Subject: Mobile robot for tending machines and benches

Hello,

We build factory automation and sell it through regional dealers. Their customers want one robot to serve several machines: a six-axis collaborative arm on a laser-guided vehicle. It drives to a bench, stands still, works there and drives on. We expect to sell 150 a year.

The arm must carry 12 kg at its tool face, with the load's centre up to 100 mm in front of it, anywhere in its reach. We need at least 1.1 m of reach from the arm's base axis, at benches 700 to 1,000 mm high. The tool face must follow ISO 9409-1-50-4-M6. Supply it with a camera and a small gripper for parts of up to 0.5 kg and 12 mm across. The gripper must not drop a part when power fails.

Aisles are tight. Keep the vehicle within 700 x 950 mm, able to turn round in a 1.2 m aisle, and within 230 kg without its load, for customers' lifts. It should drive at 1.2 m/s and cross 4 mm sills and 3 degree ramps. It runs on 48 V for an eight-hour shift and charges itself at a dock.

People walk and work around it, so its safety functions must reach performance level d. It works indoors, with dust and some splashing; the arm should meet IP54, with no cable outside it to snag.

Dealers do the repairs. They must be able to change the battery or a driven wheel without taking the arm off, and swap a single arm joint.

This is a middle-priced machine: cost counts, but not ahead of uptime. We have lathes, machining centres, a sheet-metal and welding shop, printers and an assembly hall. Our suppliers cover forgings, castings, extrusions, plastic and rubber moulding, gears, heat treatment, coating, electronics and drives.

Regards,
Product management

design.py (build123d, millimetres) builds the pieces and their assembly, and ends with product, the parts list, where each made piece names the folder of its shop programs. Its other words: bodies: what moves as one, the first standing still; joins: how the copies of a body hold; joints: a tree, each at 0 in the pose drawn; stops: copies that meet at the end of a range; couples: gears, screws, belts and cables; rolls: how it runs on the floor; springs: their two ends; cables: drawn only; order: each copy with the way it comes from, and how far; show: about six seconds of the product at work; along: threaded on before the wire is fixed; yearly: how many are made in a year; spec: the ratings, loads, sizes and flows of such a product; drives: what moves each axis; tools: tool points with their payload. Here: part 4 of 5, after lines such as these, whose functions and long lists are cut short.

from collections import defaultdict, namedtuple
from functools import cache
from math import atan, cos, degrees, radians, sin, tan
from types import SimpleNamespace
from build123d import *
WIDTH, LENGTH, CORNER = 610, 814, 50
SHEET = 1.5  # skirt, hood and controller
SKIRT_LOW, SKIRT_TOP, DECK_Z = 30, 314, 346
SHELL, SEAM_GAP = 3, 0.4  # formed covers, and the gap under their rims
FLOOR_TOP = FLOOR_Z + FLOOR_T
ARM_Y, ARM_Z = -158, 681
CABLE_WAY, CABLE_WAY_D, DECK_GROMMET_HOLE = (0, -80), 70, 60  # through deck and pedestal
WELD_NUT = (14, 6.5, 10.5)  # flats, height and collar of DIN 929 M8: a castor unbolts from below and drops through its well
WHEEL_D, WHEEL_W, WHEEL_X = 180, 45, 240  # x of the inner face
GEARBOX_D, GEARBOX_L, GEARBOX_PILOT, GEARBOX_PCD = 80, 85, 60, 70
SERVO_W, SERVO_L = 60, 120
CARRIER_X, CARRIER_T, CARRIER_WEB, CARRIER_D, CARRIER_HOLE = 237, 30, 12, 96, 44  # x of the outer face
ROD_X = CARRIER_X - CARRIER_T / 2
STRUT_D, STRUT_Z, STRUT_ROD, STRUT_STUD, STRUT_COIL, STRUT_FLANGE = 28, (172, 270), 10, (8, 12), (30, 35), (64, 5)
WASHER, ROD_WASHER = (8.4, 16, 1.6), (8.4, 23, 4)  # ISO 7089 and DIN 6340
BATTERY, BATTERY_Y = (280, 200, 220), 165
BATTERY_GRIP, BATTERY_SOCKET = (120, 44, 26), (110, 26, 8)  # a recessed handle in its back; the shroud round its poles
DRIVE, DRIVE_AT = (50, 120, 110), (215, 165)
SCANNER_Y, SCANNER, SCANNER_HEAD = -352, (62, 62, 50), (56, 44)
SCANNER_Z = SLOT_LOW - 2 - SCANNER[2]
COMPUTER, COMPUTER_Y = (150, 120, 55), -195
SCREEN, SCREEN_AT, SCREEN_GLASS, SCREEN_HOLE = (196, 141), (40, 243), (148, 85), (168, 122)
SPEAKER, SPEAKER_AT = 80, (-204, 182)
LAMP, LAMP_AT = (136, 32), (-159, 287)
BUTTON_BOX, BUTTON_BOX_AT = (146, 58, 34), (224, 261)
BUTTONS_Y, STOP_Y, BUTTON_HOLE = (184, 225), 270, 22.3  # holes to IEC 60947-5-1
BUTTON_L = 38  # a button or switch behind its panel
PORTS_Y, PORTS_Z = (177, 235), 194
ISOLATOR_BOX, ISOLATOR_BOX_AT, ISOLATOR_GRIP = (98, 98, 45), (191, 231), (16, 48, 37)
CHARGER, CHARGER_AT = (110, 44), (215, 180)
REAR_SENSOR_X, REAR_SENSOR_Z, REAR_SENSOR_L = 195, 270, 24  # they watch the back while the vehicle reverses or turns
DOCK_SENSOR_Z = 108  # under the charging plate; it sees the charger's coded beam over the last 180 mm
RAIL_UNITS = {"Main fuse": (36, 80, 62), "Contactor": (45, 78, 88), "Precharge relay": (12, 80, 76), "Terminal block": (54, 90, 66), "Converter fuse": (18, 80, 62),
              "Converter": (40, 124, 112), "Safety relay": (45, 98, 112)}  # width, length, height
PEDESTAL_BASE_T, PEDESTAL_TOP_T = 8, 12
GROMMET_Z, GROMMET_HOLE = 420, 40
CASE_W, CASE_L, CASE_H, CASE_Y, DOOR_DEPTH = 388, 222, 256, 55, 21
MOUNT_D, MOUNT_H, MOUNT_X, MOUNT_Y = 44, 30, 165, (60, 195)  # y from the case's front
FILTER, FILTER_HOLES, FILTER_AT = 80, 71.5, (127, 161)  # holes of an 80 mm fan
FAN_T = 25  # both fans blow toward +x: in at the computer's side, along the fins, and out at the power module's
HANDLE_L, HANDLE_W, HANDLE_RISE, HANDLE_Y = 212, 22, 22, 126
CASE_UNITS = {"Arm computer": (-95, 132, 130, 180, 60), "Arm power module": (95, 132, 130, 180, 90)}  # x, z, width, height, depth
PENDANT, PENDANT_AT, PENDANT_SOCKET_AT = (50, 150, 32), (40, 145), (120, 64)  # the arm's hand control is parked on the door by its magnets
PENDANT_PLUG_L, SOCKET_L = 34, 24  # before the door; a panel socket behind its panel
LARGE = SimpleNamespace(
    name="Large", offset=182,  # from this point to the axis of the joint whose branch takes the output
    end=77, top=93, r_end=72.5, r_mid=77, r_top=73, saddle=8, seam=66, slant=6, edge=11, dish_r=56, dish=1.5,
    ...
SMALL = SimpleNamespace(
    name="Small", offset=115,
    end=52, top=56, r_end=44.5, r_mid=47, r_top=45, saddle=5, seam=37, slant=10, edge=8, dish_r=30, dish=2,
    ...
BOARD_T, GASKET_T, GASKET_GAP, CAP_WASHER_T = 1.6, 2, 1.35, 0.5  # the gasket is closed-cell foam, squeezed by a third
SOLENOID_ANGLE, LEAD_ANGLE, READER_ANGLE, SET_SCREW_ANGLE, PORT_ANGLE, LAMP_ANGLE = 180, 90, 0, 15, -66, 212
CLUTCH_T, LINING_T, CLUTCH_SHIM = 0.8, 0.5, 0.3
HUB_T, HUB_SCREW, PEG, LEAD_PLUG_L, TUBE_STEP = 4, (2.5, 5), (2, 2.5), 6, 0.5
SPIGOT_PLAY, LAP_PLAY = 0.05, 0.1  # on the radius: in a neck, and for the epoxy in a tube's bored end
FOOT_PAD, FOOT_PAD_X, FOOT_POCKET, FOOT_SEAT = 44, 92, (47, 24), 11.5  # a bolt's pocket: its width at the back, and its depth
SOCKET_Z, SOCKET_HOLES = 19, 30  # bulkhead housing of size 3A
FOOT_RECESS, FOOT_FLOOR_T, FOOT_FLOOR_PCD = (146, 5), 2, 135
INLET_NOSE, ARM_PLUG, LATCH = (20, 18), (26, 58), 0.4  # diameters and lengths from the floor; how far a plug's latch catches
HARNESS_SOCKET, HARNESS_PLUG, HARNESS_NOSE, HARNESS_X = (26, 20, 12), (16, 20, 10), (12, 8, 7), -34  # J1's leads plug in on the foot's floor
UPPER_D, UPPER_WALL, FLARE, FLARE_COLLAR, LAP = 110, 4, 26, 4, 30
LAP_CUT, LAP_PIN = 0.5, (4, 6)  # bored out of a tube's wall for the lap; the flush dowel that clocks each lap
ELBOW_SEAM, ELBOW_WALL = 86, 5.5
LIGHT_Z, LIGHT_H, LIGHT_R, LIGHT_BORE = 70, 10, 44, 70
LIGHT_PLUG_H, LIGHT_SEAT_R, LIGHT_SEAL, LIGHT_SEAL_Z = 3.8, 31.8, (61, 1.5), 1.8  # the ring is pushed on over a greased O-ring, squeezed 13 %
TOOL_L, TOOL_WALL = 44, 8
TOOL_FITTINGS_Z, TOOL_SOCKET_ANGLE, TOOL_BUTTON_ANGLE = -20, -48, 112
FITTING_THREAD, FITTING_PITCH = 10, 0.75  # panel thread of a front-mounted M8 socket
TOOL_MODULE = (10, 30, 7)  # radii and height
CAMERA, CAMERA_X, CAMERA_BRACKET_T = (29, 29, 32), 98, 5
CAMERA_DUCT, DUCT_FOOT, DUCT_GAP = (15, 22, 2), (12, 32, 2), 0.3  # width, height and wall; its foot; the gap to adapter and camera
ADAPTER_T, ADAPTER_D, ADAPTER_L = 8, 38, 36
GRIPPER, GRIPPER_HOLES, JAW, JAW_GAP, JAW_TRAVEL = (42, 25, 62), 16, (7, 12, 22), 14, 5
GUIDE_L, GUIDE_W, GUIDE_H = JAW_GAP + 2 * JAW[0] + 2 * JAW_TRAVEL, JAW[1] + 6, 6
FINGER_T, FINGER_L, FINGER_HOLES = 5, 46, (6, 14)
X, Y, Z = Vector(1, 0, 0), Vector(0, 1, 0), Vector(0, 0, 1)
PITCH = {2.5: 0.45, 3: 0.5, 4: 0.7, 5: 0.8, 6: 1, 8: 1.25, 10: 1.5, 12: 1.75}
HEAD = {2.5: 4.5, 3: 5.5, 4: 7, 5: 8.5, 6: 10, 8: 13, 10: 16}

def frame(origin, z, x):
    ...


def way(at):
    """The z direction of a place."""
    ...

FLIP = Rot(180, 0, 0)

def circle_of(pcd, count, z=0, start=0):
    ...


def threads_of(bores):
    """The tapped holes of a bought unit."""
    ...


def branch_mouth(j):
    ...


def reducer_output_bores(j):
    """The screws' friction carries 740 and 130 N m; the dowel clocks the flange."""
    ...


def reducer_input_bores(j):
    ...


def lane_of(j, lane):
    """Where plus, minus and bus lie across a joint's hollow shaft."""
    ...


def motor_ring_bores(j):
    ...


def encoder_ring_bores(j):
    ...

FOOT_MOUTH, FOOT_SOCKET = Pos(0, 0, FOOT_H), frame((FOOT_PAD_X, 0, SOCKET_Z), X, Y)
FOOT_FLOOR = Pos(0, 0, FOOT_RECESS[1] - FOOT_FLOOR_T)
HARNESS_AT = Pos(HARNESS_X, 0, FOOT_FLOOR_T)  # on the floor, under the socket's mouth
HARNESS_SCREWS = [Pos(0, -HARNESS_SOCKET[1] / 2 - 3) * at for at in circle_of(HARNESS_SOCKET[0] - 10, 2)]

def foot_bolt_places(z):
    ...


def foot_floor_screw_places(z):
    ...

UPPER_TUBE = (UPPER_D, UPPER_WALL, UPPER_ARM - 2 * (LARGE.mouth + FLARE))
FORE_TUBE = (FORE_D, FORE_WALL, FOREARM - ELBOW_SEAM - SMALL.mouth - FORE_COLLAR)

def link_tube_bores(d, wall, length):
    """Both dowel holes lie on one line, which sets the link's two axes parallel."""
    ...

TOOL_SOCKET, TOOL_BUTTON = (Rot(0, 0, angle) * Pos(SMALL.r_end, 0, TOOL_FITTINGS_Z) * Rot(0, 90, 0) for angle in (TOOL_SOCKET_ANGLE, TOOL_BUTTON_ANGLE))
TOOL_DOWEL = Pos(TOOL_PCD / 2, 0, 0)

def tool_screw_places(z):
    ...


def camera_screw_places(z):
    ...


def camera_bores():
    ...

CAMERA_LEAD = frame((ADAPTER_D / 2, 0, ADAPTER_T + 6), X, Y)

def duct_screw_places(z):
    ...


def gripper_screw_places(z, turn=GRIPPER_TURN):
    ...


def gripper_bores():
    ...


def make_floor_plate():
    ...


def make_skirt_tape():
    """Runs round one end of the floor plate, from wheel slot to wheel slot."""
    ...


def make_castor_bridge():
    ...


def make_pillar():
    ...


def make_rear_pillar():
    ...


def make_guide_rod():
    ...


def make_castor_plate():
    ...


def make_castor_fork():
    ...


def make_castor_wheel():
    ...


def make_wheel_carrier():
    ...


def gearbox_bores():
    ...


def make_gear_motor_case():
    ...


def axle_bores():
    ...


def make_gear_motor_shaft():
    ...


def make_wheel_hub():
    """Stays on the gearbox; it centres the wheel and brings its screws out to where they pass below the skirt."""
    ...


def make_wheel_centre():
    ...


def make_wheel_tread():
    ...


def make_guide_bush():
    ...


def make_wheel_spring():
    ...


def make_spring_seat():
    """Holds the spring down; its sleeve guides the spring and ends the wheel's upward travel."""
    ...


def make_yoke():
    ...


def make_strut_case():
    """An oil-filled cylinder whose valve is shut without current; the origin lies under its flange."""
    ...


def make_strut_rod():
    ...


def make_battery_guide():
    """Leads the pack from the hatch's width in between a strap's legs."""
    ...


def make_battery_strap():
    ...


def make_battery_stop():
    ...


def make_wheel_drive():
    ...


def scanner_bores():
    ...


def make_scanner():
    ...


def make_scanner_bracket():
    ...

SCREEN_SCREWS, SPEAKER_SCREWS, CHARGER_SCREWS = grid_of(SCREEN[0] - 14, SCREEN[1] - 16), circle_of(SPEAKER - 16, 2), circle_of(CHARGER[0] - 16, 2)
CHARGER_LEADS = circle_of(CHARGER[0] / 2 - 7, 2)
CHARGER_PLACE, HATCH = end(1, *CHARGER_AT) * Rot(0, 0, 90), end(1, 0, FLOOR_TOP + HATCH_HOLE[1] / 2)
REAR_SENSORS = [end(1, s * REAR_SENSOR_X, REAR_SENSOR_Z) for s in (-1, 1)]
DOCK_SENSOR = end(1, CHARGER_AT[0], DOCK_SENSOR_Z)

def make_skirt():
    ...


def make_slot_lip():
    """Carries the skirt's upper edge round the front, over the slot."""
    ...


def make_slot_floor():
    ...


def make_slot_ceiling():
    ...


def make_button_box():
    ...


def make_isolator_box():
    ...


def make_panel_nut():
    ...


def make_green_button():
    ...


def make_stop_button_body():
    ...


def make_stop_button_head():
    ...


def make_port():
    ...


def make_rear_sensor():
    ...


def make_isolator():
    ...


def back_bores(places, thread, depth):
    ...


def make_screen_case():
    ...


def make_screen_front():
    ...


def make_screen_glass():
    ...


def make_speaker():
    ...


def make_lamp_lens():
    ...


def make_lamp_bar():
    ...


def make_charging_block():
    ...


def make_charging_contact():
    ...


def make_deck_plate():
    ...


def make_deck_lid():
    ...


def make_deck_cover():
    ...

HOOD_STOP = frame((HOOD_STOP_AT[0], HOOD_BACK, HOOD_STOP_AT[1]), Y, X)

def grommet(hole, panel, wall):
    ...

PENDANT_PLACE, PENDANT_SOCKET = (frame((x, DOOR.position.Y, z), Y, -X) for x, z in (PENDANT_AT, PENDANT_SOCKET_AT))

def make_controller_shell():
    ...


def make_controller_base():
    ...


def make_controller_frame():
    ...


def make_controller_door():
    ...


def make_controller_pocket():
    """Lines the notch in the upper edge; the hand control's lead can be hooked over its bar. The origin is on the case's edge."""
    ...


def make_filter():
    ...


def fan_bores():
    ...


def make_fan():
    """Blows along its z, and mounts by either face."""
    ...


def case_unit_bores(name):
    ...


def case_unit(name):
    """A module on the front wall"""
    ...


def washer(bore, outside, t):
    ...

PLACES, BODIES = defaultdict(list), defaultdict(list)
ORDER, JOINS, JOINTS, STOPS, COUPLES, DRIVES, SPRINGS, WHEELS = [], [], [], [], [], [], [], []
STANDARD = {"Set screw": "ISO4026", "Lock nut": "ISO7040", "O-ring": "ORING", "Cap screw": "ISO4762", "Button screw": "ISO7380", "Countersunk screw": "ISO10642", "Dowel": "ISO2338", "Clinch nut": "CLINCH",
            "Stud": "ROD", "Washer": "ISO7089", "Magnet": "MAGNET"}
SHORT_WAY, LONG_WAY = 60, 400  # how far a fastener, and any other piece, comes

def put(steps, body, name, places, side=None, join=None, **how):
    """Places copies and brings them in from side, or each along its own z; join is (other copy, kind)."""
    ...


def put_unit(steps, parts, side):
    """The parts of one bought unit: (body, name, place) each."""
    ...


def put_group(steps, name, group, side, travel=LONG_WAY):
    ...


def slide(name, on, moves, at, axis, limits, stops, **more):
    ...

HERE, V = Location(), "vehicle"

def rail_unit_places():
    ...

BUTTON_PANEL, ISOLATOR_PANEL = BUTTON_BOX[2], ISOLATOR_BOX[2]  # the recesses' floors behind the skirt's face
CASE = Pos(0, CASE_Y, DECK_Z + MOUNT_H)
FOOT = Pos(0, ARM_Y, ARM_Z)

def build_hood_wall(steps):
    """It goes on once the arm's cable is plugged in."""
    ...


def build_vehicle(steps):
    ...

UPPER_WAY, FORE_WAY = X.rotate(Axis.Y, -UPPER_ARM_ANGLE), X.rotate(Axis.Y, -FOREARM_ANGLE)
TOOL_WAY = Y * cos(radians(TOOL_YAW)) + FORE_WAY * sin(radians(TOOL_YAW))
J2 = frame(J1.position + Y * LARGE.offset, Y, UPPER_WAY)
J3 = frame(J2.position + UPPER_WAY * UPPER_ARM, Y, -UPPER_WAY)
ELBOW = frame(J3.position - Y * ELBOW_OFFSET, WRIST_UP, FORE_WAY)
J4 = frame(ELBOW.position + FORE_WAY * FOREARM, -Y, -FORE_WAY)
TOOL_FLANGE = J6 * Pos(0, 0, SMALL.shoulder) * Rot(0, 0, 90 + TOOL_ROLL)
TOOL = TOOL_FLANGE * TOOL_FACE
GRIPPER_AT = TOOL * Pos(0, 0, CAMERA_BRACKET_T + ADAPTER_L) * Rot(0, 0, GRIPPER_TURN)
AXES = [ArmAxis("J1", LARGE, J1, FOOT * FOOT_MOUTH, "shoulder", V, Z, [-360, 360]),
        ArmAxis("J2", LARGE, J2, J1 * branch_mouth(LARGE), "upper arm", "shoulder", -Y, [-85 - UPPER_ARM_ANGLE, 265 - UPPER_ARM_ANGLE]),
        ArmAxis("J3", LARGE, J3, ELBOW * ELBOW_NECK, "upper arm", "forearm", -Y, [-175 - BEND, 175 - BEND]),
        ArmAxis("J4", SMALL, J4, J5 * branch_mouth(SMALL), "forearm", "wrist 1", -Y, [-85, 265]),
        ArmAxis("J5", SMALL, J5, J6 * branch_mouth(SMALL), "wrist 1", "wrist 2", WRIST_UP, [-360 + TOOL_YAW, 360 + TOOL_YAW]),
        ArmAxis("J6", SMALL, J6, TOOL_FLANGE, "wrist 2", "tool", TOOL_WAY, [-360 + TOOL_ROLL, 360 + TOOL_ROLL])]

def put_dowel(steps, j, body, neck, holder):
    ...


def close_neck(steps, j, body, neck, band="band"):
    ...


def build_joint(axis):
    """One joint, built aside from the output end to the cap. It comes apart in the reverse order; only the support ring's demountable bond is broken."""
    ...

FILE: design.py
def build_tool(steps):
    group = []
    flange = put(group, "tool", "Tool flange", TOOL_FLANGE)
    put_dowel(group, SMALL, "tool", TOOL_FLANGE, flange)
    put(group, "tool", "Tool module", TOOL_FLANGE, join=(flange, "glue"))
    put(group, "tool", "Tool socket", TOOL_FLANGE * TOOL_SOCKET * Pos(0, 0, -3))
    put(group, "tool", "Free-drive button", TOOL_FLANGE * TOOL_BUTTON * Pos(0, 0, -3))
    put(group, "tool", "Dowel 6x14", TOOL * TOOL_DOWEL * Pos(0, 0, -6), join=(flange, "press"))
    put_group(steps, "tool flange", group, TOOL_WAY)
    close_neck(steps, SMALL, "tool", TOOL_FLANGE)
    camera, on_bracket = [], TOOL * Pos(0, 0, CAMERA_BRACKET_T)
    put(camera, "tool", "Camera bracket", TOOL)
    put(camera, "tool", "Camera", on_bracket)
    put(camera, "tool", "Cap screw M3x10", [TOOL * at * FLIP for at in camera_screw_places(0)])
    put_group(steps, "camera", camera, TOOL_WAY)
    hand = []
    adapter = put(hand, "tool", "Gripper adapter", on_bracket)
    put(hand, "tool", "Camera lead bush", on_bracket * CAMERA_LEAD, join=(adapter, "press"))
    jaws = [GRIPPER_AT * Pos(0, 0, GRIPPER[2] + GUIDE_H) * Rot(0, 0, turn) for turn in (0, 180)]
    body, *parts = put_unit(hand, [("tool", "Gripper body", GRIPPER_AT), *((f"jaw {k}", "Gripper jaw", at) for k, at in enumerate(jaws, 1)), *(("tool", "Gripper end cap", at) for at in jaws)], TOOL_WAY)
    sliders, caps = parts[:2], parts[2:]
    put(hand, "tool", "Cap screw M4x12", [on_bracket * at for at in gripper_screw_places(ADAPTER_L - 6)])
    for k, (at, slider, end) in enumerate(zip(jaws, sliders, caps), 1):
        outward = Plane(at).x_dir
        put(hand, f"jaw {k}", "Finger", at * frame((JAW_GAP / 2 - FINGER_T, 0, 1), X, Z), TOOL_WAY)
        put(hand, f"jaw {k}", "Finger screw", [at * frame((JAW_GAP / 2 + JAW[0], 0, z + 1), X, Y) for z in FINGER_HOLES])
        slide(f"jaw {k}", "tool", f"jaw {k}", at.position + outward * (JAW_GAP + JAW[0]) / 2, outward, [FINGER_T - JAW_GAP / 2, JAW_TRAVEL], [[slider, body], [slider, end]])
    DRIVES.append({"joint": "jaw 1", "by": [body, sliders[0]], "rated": 40, "peak": 50, "speed": 30, "brake": True})
    COUPLES.append({"follows": "jaw 2", "drive": "jaw 1", "ratio": 1, "between": sliders[::-1], "unit": True})
    put_group(steps, "gripper", hand, TOOL_WAY)
    put(steps, "tool", "Cap screw M6x20", [on_bracket * at for at in tool_screw_places(ADAPTER_T)])
    put(steps, "tool", "Camera duct", on_bracket)
    put(steps, "tool", "Button screw M3x6", [on_bracket * at for at in duct_screw_places(DUCT_FOOT[2])])


def pin_laps(steps, body, at, sizes, ends):
    """The dowels go in while the epoxy is wet."""
    for bore, lap in zip(link_tube_bores(*sizes), ends):
        put(steps, body, "Dowel {}x{}".format(*LAP_PIN), at * bore.at * Pos(0, 0, -LAP_PIN[1] - LAP_PLAY), join=(lap, "press"))


def build_foot(steps):
    """The whole arm comes off on four bolts and one plug; J1 comes off the foot on its ring of screws and another plug."""
    foot_group, floor_group, floor = [], [], FOOT * FOOT_FLOOR
    put_dowel(foot_group, LARGE, V, FOOT * FOOT_MOUTH, put(foot_group, V, "Foot", FOOT))
    put(foot_group, V, "Foot socket", FOOT * FOOT_SOCKET)
    put(foot_group, V, "Cap screw M3x10", [FOOT * FOOT_SOCKET * at for at in circle_of(SOCKET_HOLES, 2, 3)])
    put(floor_group, V, "Foot floor", floor)
    inlet = put(floor_group, V, "Foot inlet", floor * FLIP)
    put(floor_group, V, "Panel nut", floor * Pos(0, 0, FOOT_FLOOR_T))
    socket = put(floor_group, V, "Harness socket", floor * HARNESS_AT)
    put(floor_group, V, "Button screw M3x6", [floor * Pos(HARNESS_X, 0) * at * FLIP for at in HARNESS_SCREWS])
    put_group(foot_group, "foot floor", floor_group, -Z)
    put(foot_group, V, "Button screw M3x6", [floor * at for at in foot_floor_screw_places(0)])
    put_group(steps, "foot", foot_group, Z)
    put(steps, V, "Cap screw M8x30", [FOOT * at for at in foot_bolt_places(FOOT_SEAT)])
    put(steps, V, "Arm cable plug", floor * FLIP, join=(inlet, "snap"), travel=SHORT_WAY)
    put(steps, V, "Harness plug", floor * HARNESS_AT, join=(socket, "snap"), path=[Y * (HARNESS_NOSE[1] + 2), Z * SHORT_WAY])  # on J1's leads, while J1 hangs over the foot


def build_arm(steps):
    first, second, third, fourth, fifth, sixth = AXES
    build_foot(steps)
    for axis in (first, second):
        put_group(steps, axis.name, build_joint(axis), way(axis.neck))
        close_neck(steps, LARGE, axis.output, axis.neck)
    upper, low, high = [], J2 * branch_mouth(LARGE), J3 * branch_mouth(LARGE)
    tube = put(upper, "upper arm", "Upper arm tube", low * Pos(0, 0, FLARE))
    ends = [put(upper, "upper arm", "Upper arm end", neck, -way(neck), (tube, "glue")) for neck in (low, high)]
    pin_laps(upper, "upper arm", low * Pos(0, 0, FLARE), UPPER_TUBE, ends)
    put_group(steps, "upper arm link", upper, UPPER_WAY)
    close_neck(steps, LARGE, "upper arm", low, "dark band")
    put_group(steps, "J3", build_joint(third), UPPER_WAY)
    close_neck(steps, LARGE, "upper arm", high)
    fore, seam, wrist = [], ELBOW * frame((ELBOW_SEAM, 0, 0), X, Y), J4 * branch_mouth(SMALL)
    elbow = put(fore, "forearm", "Elbow", ELBOW)
    put_dowel(fore, LARGE, "forearm", third.neck, elbow)
    tube = put(fore, "forearm", "Forearm tube", seam, join=(elbow, "glue"))
    tip = put(fore, "forearm", "Forearm end", wrist, FORE_WAY, (tube, "glue"))
    pin_laps(fore, "forearm", seam, FORE_TUBE, (elbow, tip))
    put_group(steps, "forearm link", fore, -Y)
    close_neck(steps, LARGE, "forearm", third.neck)
    for axis, body, band in ((fourth, "forearm", "dark band"), (fifth, "wrist 1", "band"), (sixth, "wrist 2", "band")):
        neck = axis.at * branch_mouth(SMALL)
        put_group(steps, axis.name, build_joint(axis), -way(neck))
        close_neck(steps, SMALL, body, neck, band)
    build_tool(steps)


build_vehicle(ORDER)
build_arm(ORDER)
build_hood_wall(ORDER)


# ---------------------------------------------------------------- wiring
CABLES = []
POWER, RETURN, SIGNAL, SHEATH, SERVO = "red rubber", "black rubber", "#7a5fb0 rubber", "dark grey rubber", "orange rubber"
TWIN, SAFETY_TWIN = (POWER, RETURN), ("yellow rubber", "yellow rubber")  # two leads side by side


def on(body, at, *points):
    """Corners of a cable's way, given in a frame and carried by a body."""
    return [(body, (at * Pos(*point)).position) for point in points]


def cable(d, finish, corners):
    """Straight runs, rounded at the corners to four diameters or as far as the runs allow."""
    if isinstance(finish, tuple):
        for sign, colour in zip((1, -1), finish):
            cable(d, colour, [(body, point + (X + Y + Z) * sign * 0.4 * d) for body, point in corners])
        return
    bodies, points = zip(*corners)
    runs = [b - a for a, b in zip(points, points[1:])]
    rooms = [run.length / (2 if 0 < k < len(runs) - 1 else 1) for k, run in enumerate(runs)]
    through = [[bodies[0], points[0], runs[0].normalized()]]
    for k, (before, after) in enumerate(zip(runs, runs[1:]), 1):
        reach = min(4 * d * tan(radians(before.get_angle(after)) / 2), rooms[k - 1], rooms[k])
        through += [[bodies[k], points[k] + run.normalized() * step, run.normalized()] for run, step in ((before, -reach), (after, reach))]
    through.append([bodies[-1], points[-1], runs[-1].normalized()])
    CABLES.append({"d": d, "finish": finish, "through": [b for a, b in zip([None] + through, through) if not a or (a[1] - b[1]).length > 1]})


def over_top(axis, lane):
    """From the cable tube, over the cable plate, to the board's upright plugs."""
    j, y, port = axis.size, lane_of(axis.size, lane), axis.size.top_ports[lane]
    return on(axis.housing, axis.at * Rot(0, 0, PORT_ANGLE), (0, y, j.tube_top - 12), (0, y, j.arch), (j.port_r, port, j.arch), (j.port_r, port, j.board_z + BOARD_T + 8))


def through_branch(axis, lane):
    """From the plugs at the board's edge, down past the motor's sleeve and out of the branch."""
    j, port, y = axis.size, axis.size.side_ports[lane], (-0.6, -0.6, 0.6)[lane] * (axis.size.wire + 1)
    level = 0 if lane == 2 else 0.6 if port == max(j.side_ports[:2]) else -0.6
    high, low, turn = j.board_z + BOARD_T + 3.2, level * (j.wire + 0.6), j.mouth - 10
    return on(axis.housing, axis.at, (j.board_r - (7 if lane == 2 else 16), port, high), (turn, port, high), (turn, y, low), (j.mouth + 14, y, low))


def out_of_tube(axis, lane):
    j = axis.size
    return on(axis.output, axis.at * Rot(0, 0, PORT_ANGLE), (0, lane_of(j, lane), j.out + 8))


def wire_joint(axis):
    """The motor's three phases, its thermistor's twin lead and the brake's two leads."""
    j, top = axis.size, axis.size.board_z + BOARD_T

    def from_winding(x, y):
        return (x, min(y, j.bore_r - j.rim), j.stack_top + j.overhang - 1), (x, y, j.floor - LEAD_PLUG_L)

    for k, (x, y) in enumerate(((-0.52, 0.3), (0, -0.6), (0.52, 0.3))):
        x, y, pin, arch = x * j.phase, j.lead_r + y * j.phase, (k - 1) * j.plug_pitch, top + j.plug_h + 3.5 * j.phase
        cable(j.phase, (POWER, "yellow rubber", RETURN)[k], on(axis.housing, axis.at, *from_winding(x, y), (x, y, arch), (pin, j.plug_y, arch), (pin, j.plug_y, top + j.plug_h - 1)))
    x, y = -0.78 * j.phase, j.lead_r - 0.45 * j.phase
    cable(0.8, SHEATH, on(axis.housing, axis.at, *from_winding(x, y), (x, y, top + 10), (*j.sensor_plug, top + 10), (*j.sensor_plug, top + 4)))
    y, z = j.solenoid[1] / 2, j.star_z + j.star_t + j.solenoid[2]
    for x, finish in ((-j.pin_r - 1, POWER), (-j.pin_r + 1, RETURN)):
        cable(1, finish, on(axis.housing, axis.at, (x, y, z), (x, y + 6, z), (x, y + 6, top + 4)))


def wire_foot(d, finish, lane):
    """Controller to the arm cable's plug; side socket to inlet; inlet to harness socket; and from the harness plug, in a loop that lets J1 be lifted a hand's width, to its board."""
    first, floor, aside = AXES[0], FOOT * FOOT_FLOOR, lane_of(LARGE, lane)
    z, unit = GROMMET_Z + 11, (1, 1, -1)[lane] * UNIT_SIDE
    cable(d, finish, on(V, HERE, (unit, CASE_Y + 45, z + 6 * lane), (aside, CASE_Y + 45, z), (aside, ARM_Y, z)) + on(V, floor, (aside, 0, -ARM_PLUG[1])))
    z, low, high, x, wide = SOCKET_Z - FOOT_FLOOR.position.Z, FOOT_FLOOR_T + HARNESS_SOCKET[2] / 2, SOCKET_L + 5, HARNESS_X + aside, 40 - aside
    cable(d, finish, on(V, floor, (FOOT_PAD_X, aside, z), (9, aside, z)))
    cable(d, finish, on(V, floor, (-aside, -9, z), (-aside, -wide, z), (x, -wide, low), (x, -HARNESS_SOCKET[1], low)))
    loop = on(V, floor, (x, HARNESS_PLUG[1], low), (x, wide, low), (-x, wide, high), (-x, aside, high))
    (body, tube), = out_of_tube(first, lane)
    cable(d, finish, [*loop, (V, Vector(tube.X, tube.Y, floor.position.Z + high)), (body, tube), *over_top(first, lane)])


def wire_arm():
    first, second, third, fourth, fifth, sixth = AXES
    inner, outer, height = TOOL_MODULE
    floor = TOOL_WALL - TOOL_L
    for lane, finish in enumerate((POWER, RETURN, SIGNAL)):
        large, small = (j.bus if lane == 2 else j.wire for j in (LARGE, SMALL))
        wire_foot(large, finish, lane)
        cable(large, finish, through_branch(first, lane) + over_top(second, lane))
        cable(large, finish, through_branch(second, lane) + through_branch(third, lane)[::-1])
        y = lane_of(SMALL, lane)
        bend = on("forearm", ELBOW, (0, 40, y), (40, 0, y), (ELBOW_SEAM + LAP, 0, y))
        cable(small, finish, over_top(third, lane)[::-1] + out_of_tube(third, lane) + bend + through_branch(fourth, lane)[::-1])
        cable(small, finish, over_top(fourth, lane)[::-1] + through_branch(fifth, lane)[::-1])
        cable(small, finish, over_top(fifth, lane)[::-1] + through_branch(sixth, lane)[::-1])
        cable(small, finish, over_top(sixth, lane)[::-1] + on("tool", sixth.at * Rot(0, 0, PORT_ANGLE) * Pos(0, 0, SMALL.shoulder), (0, y, -10), (inner + 3, y, floor + height + 6), (inner + 3, y, floor + height)))
    for axis in AXES:
        wire_joint(axis)
    plug, top = sixth.at * Rot(0, 0, LAMP_ANGLE) * Pos(SMALL.port_r, 0) * Rot(0, 0, -LAMP_ANGLE), SMALL.board_z + BOARD_T + 2
    lamp, button = (14, LIGHT_BORE / 4 + 2, LIGHT_Z + LIGHT_PLUG_H + 1), (12, 9, LIGHT_Z + 5)
    for pin, (y, (rise, r, z)) in enumerate(((-7, lamp), (-4.5, lamp), (-2, lamp), (1.5, button), (4.5, button))):  # the status lamp's 12 V, data and ground; teach button
        x = 1.25 * (pin - 2)
        cable(0.8, (POWER, SIGNAL, RETURN, *TWIN)[pin], on(sixth.housing, plug, (x, -2, top), (x, -2, 44)) + on(sixth.housing, sixth.at * Rot(0, 0, LAMP_ANGLE), (rise, y, 58), (rise, y, z), (r, y, z)))
    for angle in (TOOL_SOCKET_ANGLE, TOOL_BUTTON_ANGLE):
        cable(2.2, SHEATH, on("tool", TOOL_FLANGE * Rot(0, 0, angle), (SMALL.r_end - 12, 0, TOOL_FITTINGS_Z), (22, 0, TOOL_FITTINGS_Z), (22, 0, floor + height)))
    hand, edge = TOOL * Pos(0, 0, CAMERA_BRACKET_T), floor + height / 2
    cable(2.5, SHEATH, on("tool", TOOL_FLANGE, (inner, 0, edge), (1.5, 0, edge)) + on("tool", hand, (1.5, 0, 0), (0, 0, ADAPTER_L - 10), (0, 0, ADAPTER_L)))
    cable(2.5, SHEATH, on("tool", TOOL_FLANGE, (-inner, 0, edge), (-1.5, 0, edge)) + on("tool", hand, (-1.5, 0, ADAPTER_T + 6), (CAMERA_X - CAMERA[0] / 2, 0, ADAPTER_T + 6)))


UNIT_SIDE = CASE_UNITS["Arm power module"][0] - CASE_UNITS["Arm power module"][2] / 2


def terminal(name, sign, along, to, depth=10):
    """From a terminal in the upper (1) or lower (-1) end of a rail unit, to the given height; depth is counted from the unit's shoulder."""
    width, length, height = RAIL_UNITS[name]
    p = (rail_unit_places()[name] * Pos(sign * length / 2, along, height - 14 - depth)).position
    return [p, Vector(p.X, p.Y, to)]


def wire_vehicle():
    """The leads run loose enough for the gear plate to swing out of the hatch; their ties are left out"""

    def run(d, finish, *points):
        cable(d, finish, [(V, Vector(p)) for p in points])

    def between(d, finish, start, stop):
        run(d, finish, *terminal(*start), *terminal(*stop)[::-1])

    pole_y, pole_z, inside = BATTERY_Y + BATTERY[1] / 2 - 20, FLOOR_TOP + BATTERY[2] + BATTERY_SOCKET[2], WIDTH / 2
    # Battery, fuse, isolator, contactor and terminal block.
    run(8, POWER, (-40, pole_y, pole_z), (-40, pole_y, 300), *terminal("Main fuse", 1, 0, 300)[::-1])
    run(8, RETURN, (40, pole_y, pole_z), (40, pole_y, 298), *terminal("Terminal block", 1, 18, 298, 38)[::-1])
    y, z, back = *ISOLATOR_BOX_AT, ISOLATOR_PANEL + BUTTON_L - inside
    run(8, POWER, *terminal("Main fuse", -1, 0, 90), (-160, 320, 90), (-160, 260, 90), (-160, 260, z + 5), (-160, y - 5, z + 5), (back, y - 5, z + 5))
    run(8, POWER, (back, y + 5, z - 5), (-176, y + 5, z - 5), (-176, y + 5, 290), (-176, 346, 290), *terminal("Contactor", 1, -10, 290)[::-1])
    between(8, POWER, ("Contactor", -1, -10, 100), ("Terminal block", -1, 0, 100))
    # The converter, ahead of the contactor, the contactor's coil and mirror contact, and the precharge relay across it.
    between(4, POWER, ("Contactor", 1, 4, 236), ("Converter fuse", 1, 0, 236, 3))
    between(4, POWER, ("Converter fuse", -1, 0, 92), ("Converter", -1, -10, 92))
    between(4, RETURN, ("Terminal block", -1, 18, 84), ("Converter", -1, 10, 84))
    between(2.5, SHEATH, ("Converter", 1, 14, 244), ("Safety relay", 1, -6, 244))
    between(2.5, SHEATH, ("Safety relay", -1, 0, 72), ("Contactor", -1, 14, 72))
    between(2.5, "yellow rubber", ("Safety relay", -1, 0, 64, 24), ("Contactor", -1, 6, 64, 20))
    between(2.5, POWER, ("Contactor", 1, 12, 224, 24), ("Precharge relay", 1, 0, 224))
    between(2.5, POWER, ("Precharge relay", -1, 0, 112, 30), ("Terminal block", -1, -14, 112, 22))
    between(2.5, SHEATH, ("Safety relay", -1, 0, 78, 60), ("Precharge relay", -1, 0, 78, 20))
    for at, sign, finish in zip(CHARGER_LEADS, (-1, 1), TWIN):
        stud = (CHARGER_PLACE * at * Pos(0, 0, -8)).position
        y = 368 + 8 * (stud.Z - CHARGER_AT[1]) / abs(stud.Z - CHARGER_AT[1])
        run(6, finish, stud, (stud.X, y, stud.Z), (stud.X, y, 326), (sign * 3.5, pole_y, 326), (sign * 3.5, pole_y, pole_z))
    # Wheel drives, their motors and their bus.
    x, y, top = *DRIVE_AT, FLOOR_TOP + DRIVE[2]
    socket_x, socket_z = CARRIER_X - CARRIER_WEB - GEARBOX_L - SERVO_L + 25, WHEEL_D / 2 + SERVO_W / 2 + 10
    for s, body in ((1, "left carrier"), (-1, "right carrier")):
        run(7, SHEATH, *terminal("Terminal block", 1, s * 5 - 13, 272, 38), (s * (x - 16), 296, 272), (s * (x - 16), y + 50, 215), (s * (x - 16), y + 50, top))
        relay = terminal("Safety relay", 1, s * 6, 281, 76)
        run(4, "yellow rubber", *relay, (s * (x - 4), relay[1].Y, 281), (s * (x - 4), relay[1].Y, 180), (s * (x - 4), y + 30, 180), (s * (x - 4), y + 30, top))  # quick stop and safe torque off
        coil = STRUT_Z[1] + STRUT_COIL[1]
        run(4, SHEATH, (s * ROD_X, y - 45, top), (s * ROD_X, y - 45, coil + 17), (s * ROD_X, 0, coil + 17), (s * ROD_X, 0, coil))  # the suspension lock's coil
        relay = terminal("Safety relay", 1, s * 16, coil - 10, 92)
        run(3, "yellow rubber", (s * (ROD_X - STRUT_COIL[0] / 2), 0, coil - 10), (s * 160, 0, coil - 10), (s * 160, relay[1].Y, coil - 10), *relay[::-1])  # and its switch
        for d, finish, k in ((7, SERVO, 1), (5, "green rubber", -1)):  # phases and brake; encoder
            cable(d, finish, [*on(V, HERE, (s * (x - 10), y - 47 + 6 * k, top), (s * (x - 10), y - 47 + 6 * k, 190), (s * 150, 6 * k, 190)),
                              *on(body, HERE, (s * socket_x, 6 * k, 175), (s * socket_x, 6 * k, socket_z))])
    run(4, SIGNAL, (-x + 16, y - 12, top), (-x + 16, y - 12, 274), (x - 22, y - 12, 274), (x - 22, y - 12, top))
    # Up through the deck: to the vehicle's computer and to the arm's controller.
    way_x, way_y = CABLE_WAY
    back_y, back_z = COMPUTER_Y + COMPUTER[1] / 2, DECK_Z + PEDESTAL_BASE_T + 30

    def to_computer(d, finish, lane, *start):
        x, y = way_x - 15 + 6 * (lane % 6), way_y - 14 + 7 * (lane // 6)
        z = back_z - 4 + 7 * (lane // 6)
        run(d, finish, *start, (x, y, 322 - 7 * (lane % 4)), (x, y, z), (x, back_y, z))

    def to_controller(d, finish, sign, x, z, *start):
        run(d, finish, *start, (x, way_y + 14, 300), (x, way_y + 14, GROMMET_Z + z), (x, CASE_Y + 30 - z, GROMMET_Z + z), (sign * UNIT_SIDE, CASE_Y + 30 - z, GROMMET_Z + z + 14))

    to_computer(4, SHEATH, 0, *terminal("Converter", 1, -12, 314))
    to_computer(4, SIGNAL, 1, (-x + 16, y - 26, top), (-x + 16, y - 26, 305))
    to_computer(5, SHEATH, 2, (-12, SCANNER_Y + SCANNER[1] / 2, SCANNER_Z + 25), (-12, -200, SCANNER_Z + 25))
    to_computer(1.8, TWIN, 3, (inside, *SPEAKER_AT), (250, *SPEAKER_AT), (250, SPEAKER_AT[0], 260))
    to_computer(5, SHEATH, 5, (inside - 28, *SCREEN_AT), (200, *SCREEN_AT))
    for s in (-1, 1):
        to_computer(1.8, TWIN, 8 + 2 * s, (s * (inside - SHEET - 9), *LAMP_AT), (s * 220, *LAMP_AT))
    for k, y in enumerate(PORTS_Y):
        to_computer(5, SHEATH, (9, 11)[k], (inside - 24, y, PORTS_Z), (170 + 8 * k, y, PORTS_Z), (170 + 8 * k, 30, PORTS_Z + 70))
    behind, z = inside - BUTTON_PANEL - BUTTON_L, BUTTON_BOX_AT[1]
    to_computer(1.8, TWIN, 4, (behind, BUTTONS_Y[0], z), (200, BUTTONS_Y[0], z), (200, 20, z + 20))
    for k, (y, rise, along, depth) in enumerate(((BUTTONS_Y[1], 0, 6, 64), (STOP_Y - 4, -5, 6, 56), (STOP_Y + 4, 5, -6, 50))):  # reset; the stop button's two channels
        run(2, SAFETY_TWIN, (behind, y, z + rise), (172 + 8 * k, y, z + rise), (172 + 8 * k, 310 + 8 * k, z + rise), *terminal("Safety relay", 1, along, z + rise, depth)[::-1])
    for at, along, depth in zip(REAR_SENSORS, (-6, 6), (18, 12)):
        back, relay = at.position - Y * REAR_SENSOR_L, terminal("Safety relay", 1, along, REAR_SENSOR_Z, depth)
        run(3, "yellow rubber", back, (back.X, relay[1].Y, back.Z), *relay[::-1])
    back, relay = DOCK_SENSOR.position - Y * REAR_SENSOR_L, terminal("Safety relay", -1, 16, DOCK_SENSOR_Z)
    run(3, "yellow rubber", back, (back.X, relay[1].Y, back.Z), *relay[::-1])
    to_computer(4, SIGNAL, 8, *terminal("Safety relay", 1, -16, 320, 60), (-3, -30, 322))  # the computer asks to dock, and learns why it was halted
    back = (HOOD_STOP * Pos(0, 0, -BUTTON_L)).position
    for x, rise in ((-21, -3), (-15, 3)):  # the second stop button's two channels
        run(2, SAFETY_TWIN, back + Z * rise, (back.X, way_y + 3, back.Z + rise), (x, way_y + 3, back.Z + rise), (x, way_y + 3, 332), *terminal("Safety relay", 1, rise - 14, 332, 28)[::-1])
    grip, plug, back = ((CASE * at).position for at in (PENDANT_PLACE * Pos(0, -PENDANT[1] / 2, PENDANT[2] / 2), PENDANT_SOCKET * Pos(0, 0, PENDANT_PLUG_L), PENDANT_SOCKET * Pos(0, 0, -SOCKET_L)))
    run(5, SHEATH, grip, (grip.X, grip.Y, 380), (plug.X, plug.Y + 24, 380), plug + Y * 24, plug)
    run(3, SHEATH, back + Z * 4, back + (0, -40, 4), (0, CASE_Y + 100, back.Z + 20), (0, CASE_Y + 50, back.Z + 20), (-UNIT_SIDE, CASE_Y + 50, back.Z + 20))  # its keys
    z = GROMMET_Z + 5
    run(4, "yellow rubber", back - Z * 4, back - (0, 40, 4), (-9, CASE_Y + 110, z), (-9, -20, z), (18, way_y, z), (18, way_y, 318),
        *terminal("Safety relay", 1, 16, 318, 44)[::-1])  # its stop button's two channels
    run(4, "yellow rubber", (12, SCANNER_Y + SCANNER[1] / 2, SCANNER_Z + 12), (12, -280, SCANNER_Z + 12), (60, -100, 288), *terminal("Safety relay", 1, -6, 288, 40)[::-1])
    to_controller(6, POWER, 1, 4, -9, *terminal("Terminal block", 1, -14, 310))
    to_controller(6, RETURN, 1, 4, -2, *terminal("Terminal block", 1, 14, 310))
    to_controller(4, "yellow rubber", -1, -8, -9, *terminal("Safety relay", 1, 6, 306, 24))
    to_controller(3, "yellow rubber", 1, 11, 4, *terminal("Safety relay", 1, 6, 300, 34))  # the arm's second cut-off and its mirror contact
    to_controller(4, SHEATH, -1, -3, -9, *terminal("Converter", 1, 0, 308, 30))
    run(5, SHEATH, (-40, back_y, back_z + 8), (-40, -100, back_z + 8), (-9, -30, GROMMET_Z - 2), (-9, CASE_Y + 34, GROMMET_Z - 2), (-UNIT_SIDE, CASE_Y + 34, GROMMET_Z + 12))
    z = CASE.position.Z + CASE_UNITS["Arm computer"][1] + 50
    run(4, SHEATH, (-UNIT_SIDE, CASE_Y + 30, z), (UNIT_SIDE, CASE_Y + 30, z))  # the arm's computer works the power module
    for s, (x, z, width, height, depth) in zip((-1, 1), CASE_UNITS.values()):  # fans
        y, z = CASE_Y + FILTER_AT[0] + FILTER / 2 - 4, CASE.position.Z + FILTER_AT[1]
        run(1.6, TWIN, (x, CASE_Y + SHEET + depth, z), (x, y, z), (s * (CASE_W / 2 - SHEET - FAN_T), y, z + 20))


wire_arm()
wire_vehicle()

# ---------------------------------------------------------------- the list of pieces
WHITE, GREY, RED, DARK = "white paint", "#b9babc paint", "#c80a0f paint", "#3c3d40 rubber"
ALLOY, CASTING, STEEL, THIN_STEEL = "aluminium 6061-T6", "aluminium A356", "mild steel S235", "steel DC01"


def made(name, material, finish, folder=None, **more):
    return {name: {"folder": (folder or name).lower().replace(" ", "_"), "material": material, "finish": finish, **more}}


def bought(name, sold_as, material, finish, grams, bores=(), threads=(), **more):
    threads = [*threads_of(bores), *threads]
    return {name: {"bought": sold_as, "material": material, "finish": finish, "grams": grams, **({"threads": threads} if threads else {}), **more}}


def thread(male, d, pitch, start, stop):
    return {"male": male, "d": d, "pitch": pitch, "from": [0, 0, start], "to": [0, 0, stop]}

def joint_pieces(j):
    size, g, (bore, outside, width) = j.name, j.grams, j.bearing
    bearing, brake = f"thin section bearing {bore} x {outside} x {width}, radial, sealed", f"locking solenoid 48 V 4 W, spring-extended hardened pin {j.pin_d}, foot with two locating pegs"
    steady = "thin section bearing {} x {} x {}, radial, shielded".format(*j.steady)
    return {**made(f"{size} housing", CASTING, RED), **made(f"{size} cap", "ABS", "#b9babc plastic"), **made(f"{size} cap gasket", "foam", "#b9babc rubber"),
            **made(f"{size} band", "rubber EPDM", "#b9babc rubber"), **made(f"{size} dark band", "rubber EPDM", DARK, f"{size} band"),
            **made(f"{size} output flange", ALLOY, "#b9babc aluminium"), **made(f"{size} cable tube", ALLOY, "aluminium"), **made(f"{size} motor shaft", "alloy steel 42CrMo4", "blackened steel"),
            **made(f"{size} bearing spacer", ALLOY, "aluminium"), **made(f"{size} support ring", ALLOY, "aluminium"), **made(f"{size} brake star", "stainless steel 420", "ground steel"),
            **made(f"{size} clutch plate", "stainless steel 304", "stainless steel"), **made(f"{size} servo board", "FR4", "green"), **made(f"{size} cable plate", "acetal (POM)", "white plastic"),
            **bought(f"{size} reducer case", j.reducer, "alloy steel", "grey steel", g["case"]),
            **bought(f"{size} reducer output", j.reducer, "bearing steel", "bright steel", g["output"], reducer_output_bores(j)),
            **bought(f"{size} reducer input", j.reducer, "alloy steel", "bright steel", g["input"], reducer_input_bores(j)),
            **bought(f"{size} stator", j.motor, "laminated silicon steel", "steel", g["stack"]), **bought(f"{size} stator windings", j.motor, "copper, potted", "copper", g["windings"]),
            **bought(f"{size} rotor", j.motor, "steel ring with neodymium magnets", "nickel", g["rotor"]),
            **bought(f"{size} bearing outer ring", bearing, "bearing steel", "ground steel", g["outer"]), **bought(f"{size} bearing inner ring", bearing, "bearing steel", "ground steel", g["inner"]),
            **bought(f"{size} tube bearing outer ring", steady, "bearing steel", "ground steel", round(0.6 * g["steady"], 1)),
            **bought(f"{size} tube bearing inner ring", steady, "bearing steel", "ground steel", round(0.4 * g["steady"], 1)),
            **bought(f"{size} tube bush", f"rubber cable bush {j.tube_hole} x {j.tube_bore} x {j.plate_t}", "rubber", "black rubber", g["grip"] / 4),
            **bought(f"{size} harness grip", f"slit rubber grommet for three leads, {2 * j.tube_r} mm hole, {j.plate} mm panel", "rubber", "black rubber", g["grip"]),
            **bought(f"{size} cap washer", f"nylon sealing washer {j.post} x {HEAD[j.post]} x {CAP_WASHER_T}, captive", "PA6", "grey plastic", 0.02),
            **bought(f"{size} lip seal", f"rotary lip seal {2 * j.body_r:g} x {2 * j.seal_r} x {j.seal_t}, NBR", "rubber NBR", "black rubber", g["seal"]),
            **bought(f"{size} brake solenoid", brake, "steel", "blue paint", g["solenoid"]), **bought(f"{size} brake pin", brake, "hardened steel", "bright steel", g["pin"]),
            **bought(f"{size} clutch lining", f"friction lining ring {2 * j.ring_r} x {2 * j.wave_r:g} x {LINING_T}, dry running, friction 0.3 on steel", "phenolic friction material", "#4a3a2c plastic", g["lining"]),
            **bought(f"{size} clutch shim", f"shim ring {2 * j.wave_r:g} x {2 * (j.wave_r + j.wave[0]):g} x {CLUTCH_SHIM}, from a set in steps of 0.1", "steel", "bright steel", g["shim"]),
            **bought(f"{size} clutch spring", f"wave spring washer {2 * (j.wave_r + j.wave[0]):g} x {2 * j.wave_r:g} x {j.wave[1]}, {j.waves} waves, free height {j.wave_free}, {j.wave_force} N at {j.wave[2]}",
                     "spring steel", "blackened steel", g["wave"], flexible=True),
            **bought(f"{size} bearing spring", f"wave spring washer {outside - 0.6:g} x {outside - 6} x 0.3, free height {j.end_float + 2:g}, {j.preload} N at {j.end_float}",
                     "spring steel", "blackened steel", g["wave"] / 2, flexible=True),
            **bought(f"{size} retaining ring", f"spiral shaft circlip {2 * j.tail_r:g} x {j.clip[1]}, without lugs, groove {2 * (j.tail_r - j.groove):g}", "spring steel", "blackened steel", g["clip"], flexible=True),
            **bought(f"{size} lead plug", f"slit rubber cable bush {j.lead_hole} x {j.lead_d} x {LEAD_PLUG_L}", "rubber", "black rubber", 0.5),
            **bought(f"{size} motor encoder ring", f"magnetic encoder ring {2 * j.ring_r}, bore {2 * j.tail_r:g}, incremental", "steel", "dark grey steel", g["ring"], motor_ring_bores(j)),
            **bought(f"{size} output encoder ring", f"magnetic encoder ring {2 * j.absolute_r}, bore {2 * j.tip_r:g}, absolute 19 bit", "steel", "dark grey steel", g["absolute"], encoder_ring_bores(j))}


def standard_pieces():
    pieces = {}
    for name in PLACES:
        kind, _, size = name.rpartition(" ")
        if kind in STANDARD:
            pieces[name] = {"bought": f"{STANDARD[kind]} {size}"}
        elif kind == "Standoff":
            d, length = map(int, size[1:].split("x"))
            pieces |= bought(name, f"male-female hexagon standoff M{d} x {length} + {2 * d}, {HEAD[d]} across flats, brass", "brass", "brass", round(d * d * length / 42, 1),
                             threads=[thread(True, d, PITCH[d], 0, -2 * d), thread(False, d, PITCH[d], length, length - 2 * d - 1)])
    return pieces


PANEL_THREAD, FITTING = [thread(True, 22, 1.5, 0, -13)], [thread(True, FITTING_THREAD, FITTING_PITCH, 0, -9)]
CASTOR = "low swivel castor for guided vehicles, plate 77 x 67, height 88, offset 20, crowned polyurethane wheel 63 x 30, 150 kg"
GEAR_MOTOR = "servo gear motor 48 V 400 W, 3000 rpm, planetary gearbox 20 to 1, encoder, power-off brake, output flange 40 to ISO 9409-1 on taper roller bearings"
DRIVE_WHEEL = "hub-fitting drive wheel 180 x 45, polyurethane on cast iron, bore 112, six holes on 130, 400 kg"
STRUT = "hydraulic locking strut 28 / 10 with flange, stroke 30, holds 3 kN both ways as a power-off brake, released by its solenoid 24 V 8 W, with a two-channel switch that reports it locked"
STOP_BUTTON, TOUCHSCREEN = "short emergency stop button for a 22 mm hole, head 40, two NC contacts 24 V 3 A", "touchscreen panel 7 inch, 24 V 8 W, Ethernet"
ARM_POLES = "keyed, two poles 48 V 40 A and two data pairs"
HAND_CONTROL = "hand-held control 24 V with emergency stop button, head 40, two NC contacts, three keys, seats for three holding discs and 3 m coiled lead"
CHARGING_PLATE, HAND = "charging contact plate, 2 poles, 60 V 35 A", "parallel gripper with servo motor 24 V 12 W, power-off brake and twin rack, keeps its grip without current, stroke 14, 40 N a jaw"
PIECES = {
    **joint_pieces(LARGE), **joint_pieces(SMALL), **standard_pieces(),
    **made("Tool output flange", ALLOY, "#4a4a3c aluminium", "Small output flange"), **made("Light cap", "resin", GREY), **made("Light ring", "acrylic", "#0f9a1e plastic"),
    **made("Foot", CASTING, GREY), **made("Foot floor", "aluminium 5052-H32", "aluminium"), **made("Elbow", CASTING, GREY), **made("Upper arm tube", ALLOY, GREY), **made("Upper arm end", ALLOY, GREY),
    **made("Forearm tube", ALLOY, GREY), **made("Forearm end", ALLOY, GREY), **made("Tool flange", ALLOY, "#d2d3d5 aluminium"),
    **made("Camera bracket", ALLOY, "#e2e2e2 aluminium"), **made("Camera duct", "resin", "#d8d8d8 plastic"), **made("Gripper adapter", ALLOY, "#e2e2e2 aluminium"), **made("Finger", ALLOY, "#e2e2e2 aluminium"),
    **made("Floor plate", STEEL, "dark grey paint"), **made("Castor bridge", STEEL, "dark grey paint"), **made("Rear pillar", STEEL, "dark grey paint"), **made("Pillar", STEEL, "zinc steel"),
    **made("Guide rod", "hardened shaft steel", "ground steel"), **made("Wheel carrier", ALLOY, "aluminium"), **made("Wheel spring", "spring steel", "blackened steel"),
    **made("Spring seat", "free-cutting steel 11SMnPb30", "zinc steel"), **made("Battery strap", STEEL, "zinc steel"), **made("Scanner bracket", STEEL, "zinc steel"),
    **made("Yoke", STEEL, "zinc steel"), **made("Wheel hub", STEEL, "zinc steel"), **made("Battery guide", STEEL, "dark grey paint"),
    **made("Battery stop", STEEL, "zinc steel"), **made("Gear plate", STEEL, "zinc steel"), **made("Battery pad", "foam", "black rubber"), **made("Hatch", THIN_STEEL, WHITE),
    **made("Skirt", THIN_STEEL, WHITE), **made("Slot lip", THIN_STEEL, WHITE), **made("Slot floor", THIN_STEEL, WHITE), **made("Slot ceiling", THIN_STEEL, WHITE), **made("Button box", THIN_STEEL, WHITE), **made("Isolator box", THIN_STEEL, WHITE),
    **made("Lamp lens", "acrylic", "#e4e4e4 plastic"), **made("Deck plate", STEEL, "zinc steel"), **made("Deck lid", "aluminium 5052-H32", WHITE), **made("Deck cover", "ABS", "white plastic"),
    **made("Pedestal base", STEEL, "dark grey paint"), **made("Pedestal post", STEEL, "dark grey paint"), **made("Pedestal top", STEEL, "dark grey paint"), **made("Arm plate", "aluminium 7075-T6", "aluminium"),
    **made("Hood wall", THIN_STEEL, WHITE), **made("Hood back", THIN_STEEL, WHITE), **made("Hood top", "ABS", "white plastic"),
    **made("Hood brace", THIN_STEEL, WHITE), **made("Hood pad", "rubber EPDM", "black rubber"),
    **made("Controller shell", THIN_STEEL, WHITE), **made("Controller base", THIN_STEEL, WHITE), **made("Controller frame", STEEL, WHITE), **made("Controller door", THIN_STEEL, WHITE),
    **made("Controller pocket", "resin", "#d8d8d8 plastic"),
    "Finger screw": {"bought": "ISO4762 M3x10", "finish": "blackened steel"},
    **bought("Motor encoder reader", "magnetic encoder read head, incremental ABZ, 3.3 V", "epoxy", "black plastic", 0.5),
    **bought("Output encoder reader", "magnetic encoder read head, absolute 19 bit, SPI, 3.3 V", "epoxy", "black plastic", 0.5),
    **bought("Elbow harness grip", "slit rubber grommet for three thin leads, 32 mm hole, 2 mm panel", "rubber", "black rubber", 5),
    **bought("Camera lead bush", "rubber cable bush 6 x 2.5 x 7", "rubber", "black rubber", 0.3),
    **bought("Status lamp", "LED ring 62 mm, 12 addressable RGB with their own drivers, 12 V 1 W, 3.3 V data input", "FR4", "white", 6), **bought("Teach button", "membrane push button panel 70 mm, 12 V, 1 NO", "PC", "#77787a plastic", 14),
    **bought("Foot socket", "heavy-duty bulkhead connector size 3A with locking lever and protective cover, touch-proof, two poles 48 V 40 A and two data pairs", "zinc", "#8d8e90 paint", 110),
    **bought("Foot inlet", f"hybrid panel connector for a 22 mm hole, {ARM_POLES}, twin terminals", "PA6", "black plastic", 35, threads=PANEL_THREAD),
    **bought("Arm cable plug", f"hybrid cable plug with push-pull latch, {ARM_POLES}", "PA6", "black plastic", 45),
    **bought("Harness socket", f"hybrid chassis connector, {ARM_POLES}, two M3 inserts", "PA6", "yellow plastic", 12, back_bores(HARNESS_SCREWS, 3, 5.5)),
    **bought("Harness plug", f"hybrid harness plug with latch, {ARM_POLES}", "PA6", "yellow plastic", 9),
    **bought("Tool socket", "circular connector M8 A, 8 pins, panel, 30 V, 1.5 A", "brass", "dark grey steel", 6, threads=FITTING),
    **bought("Free-drive button", "panel push button 10 mm, momentary, 24 V 0.5 A", "stainless steel", "dark grey steel", 5, threads=FITTING),
    **bought("Tool module", "potted tool interface ring 60 x 7: 48 V to 24 V 1.5 A, CAN, two inputs, two outputs, 100BASE-T1 to Ethernet bridge, keyed sockets", "epoxy", "black plastic", 30),
    **bought("Camera", "industrial camera 29 x 29 with lens, 24 V 2 W, Ethernet", "aluminium", "white paint", 65, camera_bores()),
    **bought("Gripper body", HAND, "aluminium", "#dedede aluminium", 190, gripper_bores()), **bought("Gripper jaw", HAND, "hardened steel", "bright steel", 17),
    **bought("Gripper end cap", HAND, "steel", "blackened steel", 5),
    **bought("Castor plate", CASTOR, "zinc steel", "zinc steel", 153), **bought("Castor fork", CASTOR, "zinc steel", "zinc steel", 194), **bought("Castor wheel", CASTOR, "polyurethane on steel", "grey plastic", 190),
    **bought("Wheel gear motor", GEAR_MOTOR, "steel", "black paint", 3700, gearbox_bores()), **bought("Wheel gear motor shaft", GEAR_MOTOR, "hardened steel", "bright steel", 420, axle_bores()),
    **bought("Drive wheel centre", DRIVE_WHEEL, "cast iron", "#b9b93c paint", 1270), **bought("Drive wheel tread", DRIVE_WHEEL, "polyurethane", "#c3c34a plastic", 320),
    **bought("Suspension lock", STRUT, "steel", "black paint", 480),
    **bought("Suspension lock rod", STRUT, "hardened steel", "bright steel", 65, threads=[thread(True, STRUT_STUD[0], PITCH[STRUT_STUD[0]], 0, -STRUT_STUD[1])]),
    **bought("Rod washer", "heavy washer DIN 6340 {} x {} x {}".format(*ROD_WASHER), "hardened steel", "zinc steel", 11), **bought("Skirt tape", "self-adhesive foam tape 10 x 2, with a sliding face", "foam", "black rubber", 5),
    **bought("Rear sensor", "wide-angle ultrasonic safety sensor for a 22 mm hole, range 2 m, two switchable fields, 24 V 1 W, two safety outputs", "PBT", "black plastic", 20, threads=PANEL_THREAD),
    **bought("Dock sensor", "coded infrared docking sensor for a 22 mm hole, range 180 mm, 24 V 0.5 W, two safety outputs", "PBT", "black plastic", 20, threads=PANEL_THREAD),
    **bought("Hand control", HAND_CONTROL, "PC-ABS", "light grey plastic", 240), **bought("Hand control stop head", HAND_CONTROL, "PA6", "red plastic", 14),
    **bought("Hand control socket", "panel connector for a 22 mm hole with its keyed, screw-locked plug, 12 pins, 30 V 2 A", "PA6", "black plastic", 40, threads=PANEL_THREAD),
    **bought("Weld nut M8", "hexagon weld nut DIN 929 M8", "mild steel", "dark grey paint", 6, threads=[thread(False, 8, PITCH[8], -0.9, WELD_NUT[1])]),
    **bought("Guide bush", "flanged composite bush 16 x 18 x 17, flange 24", "steel, bronze and PTFE", "bronze", 8),
    **bought("Battery", "lithium iron phosphate battery 48 V 40 Ah, 100 A, with recessed handle, touch-proof keyed sockets in a plastic shroud, protection board, thermistor and a separate, fused charging port that gives no current", "steel case", "#1f5fb0 paint", 19000),
    **bought("Mounting rail", "top-hat rail 35 x 7.5 x 274, EN 60715", "zinc steel", "zinc steel", 88),
    **bought("Main fuse", "rail fuse holder with fuse 80 V DC 80 A, with rail clip", "PA6", "light grey plastic", 190), **bought("Contactor", "DC contactor 80 V 80 A, coil 24 V 4 W, mirror contact, with rail clip", "PA6", "dark grey plastic", 480),
    **bought("Precharge relay", "precharge relay 60 V with 22 ohm pulse resistor, coil 24 V 0.5 W, with rail clip", "PA6", "grey plastic", 70),
    **bought("Safety relay", "configurable safety relay 24 V 5 W, PL d, twelve two-channel inputs, speed and direction monitor for two axes, muting, instant and delayed outputs, contact monitoring, "
                             "Ethernet, with rail clip", "PA6", "yellow plastic", 340),
    **bought("Converter", "DC converter 48 V to 24 V 10 A, with rail clip", "aluminium", "aluminium", 620),
    **bought("Terminal block", "two-pole distribution terminal block 125 A with branch fuses 80 V DC of 30, 25 and 25 A, with rail clip", "PA6", "grey plastic", 240),
    **bought("Converter fuse", "rail fuse holder with fuse 80 V DC 10 A, with rail clip", "PA6", "light grey plastic", 60), **bought("Wheel drive", "servo drive 48 V 15 A, 40 A peak, CAN, brake output 24 V 1.5 A, two-channel safe torque off, safe encoder output", "aluminium", "black paint", 520),
    **bought("Vehicle computer", "fanless industrial computer 24 V 40 W, with radio and inertial unit", "aluminium", "dark grey paint", 1100),
    **bought("Laser scanner", "laser scanner 270 degrees, 24 V 4 W, Ethernet, two safety outputs", "aluminium", "#a8a8a8 plastic", 260, scanner_bores()),
    **bought("Green button", "industrial push button 22 mm, momentary, raised, 1 NO, lit 24 V", "PA6", "#3f8a46 plastic", 35, threads=PANEL_THREAD),
    **bought("Stop button body", STOP_BUTTON, "PA6", "black plastic", 42, threads=PANEL_THREAD), **bought("Stop button head", STOP_BUTTON, "PA6", "red plastic", 14),
    **bought("Service port", "panel feed-through 22 mm with cap, Ethernet or USB", "PA6", "#c3c6dc plastic", 22, threads=PANEL_THREAD),
    **bought("Isolator", "battery isolator switch 80 V 100 A, 22 mm hole, plate 64 x 64", "PA6", "#d8d8d8 plastic", 150, threads=PANEL_THREAD),
    **bought("Panel nut", "panel nut M22 x 1.5", "PA6", "grey plastic", 2, threads=[thread(False, 22, 1.5, 0, 5)]),
    **bought("Touchscreen case", TOUCHSCREEN, "PC-ABS", "#14149b plastic", 520, back_bores(SCREEN_SCREWS, 3, 5.5)),
    **bought("Touchscreen front", TOUCHSCREEN, "PET", "#3a3b55 plastic", 10), **bought("Touchscreen glass", TOUCHSCREEN, "glass", "#d9dbb0 plastic", 30),
    **bought("Speaker", "voice alarm speaker 80 x 80, 24 V 5 W", "ABS", "#a2a2a2 plastic", 110, back_bores(SPEAKER_SCREWS, 3, 5.5)), **bought("Lamp bar", "LED bar 120 mm, RGB, 24 V 2 W, self-adhesive", "aluminium", "white", 20),
    **bought("Charging block", CHARGING_PLATE, "PA6", "black plastic", 90, back_bores(CHARGER_SCREWS, 5, 9.5)), **bought("Charging contact", CHARGING_PLATE, "copper", "copper", 28),
    **bought("Grommet", "rubber grommet for a 40 mm hole, 40 x 32, 1.5 mm panel", "rubber", "black rubber", 6),
    **bought("Deck grommet", "rubber grommet for a 60 mm hole, 60 x 50, 3 mm panel", "rubber", "black rubber", 13),
    **bought("Fan", "axial fan 80 x 80 x 25, 24 V 2 W, 64 m3/h, M3 threads in both faces", "PBT", "black plastic", 80, fan_bores()), **bought("Filter", "fan filter cover 80 with mat", "ABS", "#6e6f72 plastic", 25),
    **bought("Handle", f"strap handle {HANDLE_L} x {HANDLE_W}, steel core", "PVC", "black plastic", 90),
    **bought("Rubber mount", "rubber mount 44 x 30, M6 stud and M6 thread", "rubber", "black rubber", 60, back_bores([HERE], 6, 9), [thread(True, 6, 1, MOUNT_H, MOUNT_H + 8)]),
    **bought("Arm computer", "motion controller 24 V 30 W, CAN, Ethernet and 100BASE-T1, safety inputs and outputs", "aluminium", "dark grey paint", 1500, case_unit_bores("Arm computer")),
    **bought("Arm power module", "48 V 60 A safety supply switch with mirror contact, soft start, current limit, brake chopper and 24 V converter", "aluminium", "aluminium", 2400, case_unit_bores("Arm power module")),
}


def copies(name, piece):
    return [at * piece for at in PLACES[name]]


if __name__ == "__main__":
    assembly = Compound(children=[
        *copies("Floor plate", make_floor_plate()),  # Floor plate
        *copies("Castor bridge", make_castor_bridge()),  # Castor bridge
        *copies("Rear pillar", make_rear_pillar()),  # Rear pillar
        *copies("Castor plate", make_castor_plate()),  # Castor plate
        *copies("Castor fork", make_castor_fork()),  # Castor fork
        *copies("Castor wheel", make_castor_wheel()),  # Castor wheel
        *copies("Guide rod", make_guide_rod()),  # Guide rod
        *copies("Wheel carrier", make_wheel_carrier()),  # Wheel carrier
        *copies("Guide bush", make_guide_bush()),  # Guide bush
        *copies("Wheel gear motor", make_gear_motor_case()),  # Wheel gear motor
        *copies("Wheel gear motor shaft", make_gear_motor_shaft()),  # Wheel gear motor shaft
        *copies("Drive wheel centre", make_wheel_centre()),  # Drive wheel centre
        *copies("Drive wheel tread", make_wheel_tread()),  # Drive wheel tread
        *copies("Wheel hub", make_wheel_hub()),  # Wheel hub
        *copies("Wheel spring", make_wheel_spring()),  # Wheel spring
        *copies("Spring seat", make_spring_seat()),  # Spring seat
        *copies("Rod washer", washer(*ROD_WASHER)),  # Rod washer
        *copies("Yoke", make_yoke()),  # Yoke
        *copies("Suspension lock", make_strut_case()),  # Suspension lock
        *copies("Suspension lock rod", make_strut_rod()),  # Suspension lock rod
        *copies("Battery guide", make_battery_guide()),  # Battery guide
        *copies("Skirt tape", make_skirt_tape()),  # Skirt tape
        *copies("Rear sensor", make_rear_sensor()),  # Rear sensor
        *copies("Dock sensor", make_rear_sensor()),  # Dock sensor
        *copies("Wheel drive", make_wheel_drive()),  # Wheel drive
        *copies("Battery stop", make_battery_stop()),  # Battery stop
        *copies("Battery strap", make_battery_strap()),  # Battery strap
        *copies("Scanner bracket", make_scanner_bracket()),  # Scanner bracket
        *copies("Laser scanner", make_scanner()),  # Laser scanner
        *copies("Pillar", make_pillar()),  # Pillar
        *copies("Skirt", make_skirt()),  # Skirt
        *copies("Slot floor", make_slot_floor()),  # Slot floor
        *copies("Slot ceiling", make_slot_ceiling()),  # Slot ceiling
        *copies("Slot lip", make_slot_lip()),  # Slot lip
        *copies("Button box", make_button_box()),  # Button box
        *copies("Isolator box", make_isolator_box()),  # Isolator box
        *copies("Green button", make_green_button()),  # Green button
        *copies("Stop button body", make_stop_button_body()),  # Stop button body
        *copies("Stop button head", make_stop_button_head()),  # Stop button head
        *copies("Service port", make_port()),  # Service port
        *copies("Isolator", make_isolator()),  # Isolator
        *copies("Panel nut", make_panel_nut()),  # Panel nut
        *copies("Touchscreen case", make_screen_case()),  # Touchscreen case
        *copies("Touchscreen front", make_screen_front()),  # Touchscreen front
        *copies("Touchscreen glass", make_screen_glass()),  # Touchscreen glass
        *copies("Speaker", make_speaker()),  # Speaker
        *copies("Charging block", make_charging_block()),  # Charging block
        *copies("Charging contact", make_charging_contact()),  # Charging contact
        *copies("Lamp lens", make_lamp_lens()),  # Lamp lens
        *copies("Lamp bar", make_lamp_bar()),  # Lamp bar
        *copies("Deck plate", make_deck_plate()),  # Deck plate
        *copies("Deck cover", make_deck_cover()),  # Deck cover
        *copies("Deck lid", make_deck_lid()),  # Deck lid
        *copies("Deck grommet", grommet(DECK_GROMMET_HOLE, SHELL, 5)),  # Deck grommet
        *copies("Controller base", make_controller_base()),  # Controller base
        *copies("Controller shell", make_controller_shell()),  # Controller shell
        *copies("Controller frame", make_controller_frame()),  # Controller frame
        *copies("Controller pocket", make_controller_pocket()),  # Controller pocket
        *copies("Fan", make_fan()),  # Fan
        *copies("Filter", make_filter()),  # Filter
        *copies("Arm computer", case_unit("Arm computer")),  # Arm computer
        *copies("Arm power module", case_unit("Arm power module")),  # Arm power module
        *copies("Grommet", grommet(GROMMET_HOLE, SHEET, 4)),  # Grommet
        *copies("Controller door", make_controller_door()),  # Controller door
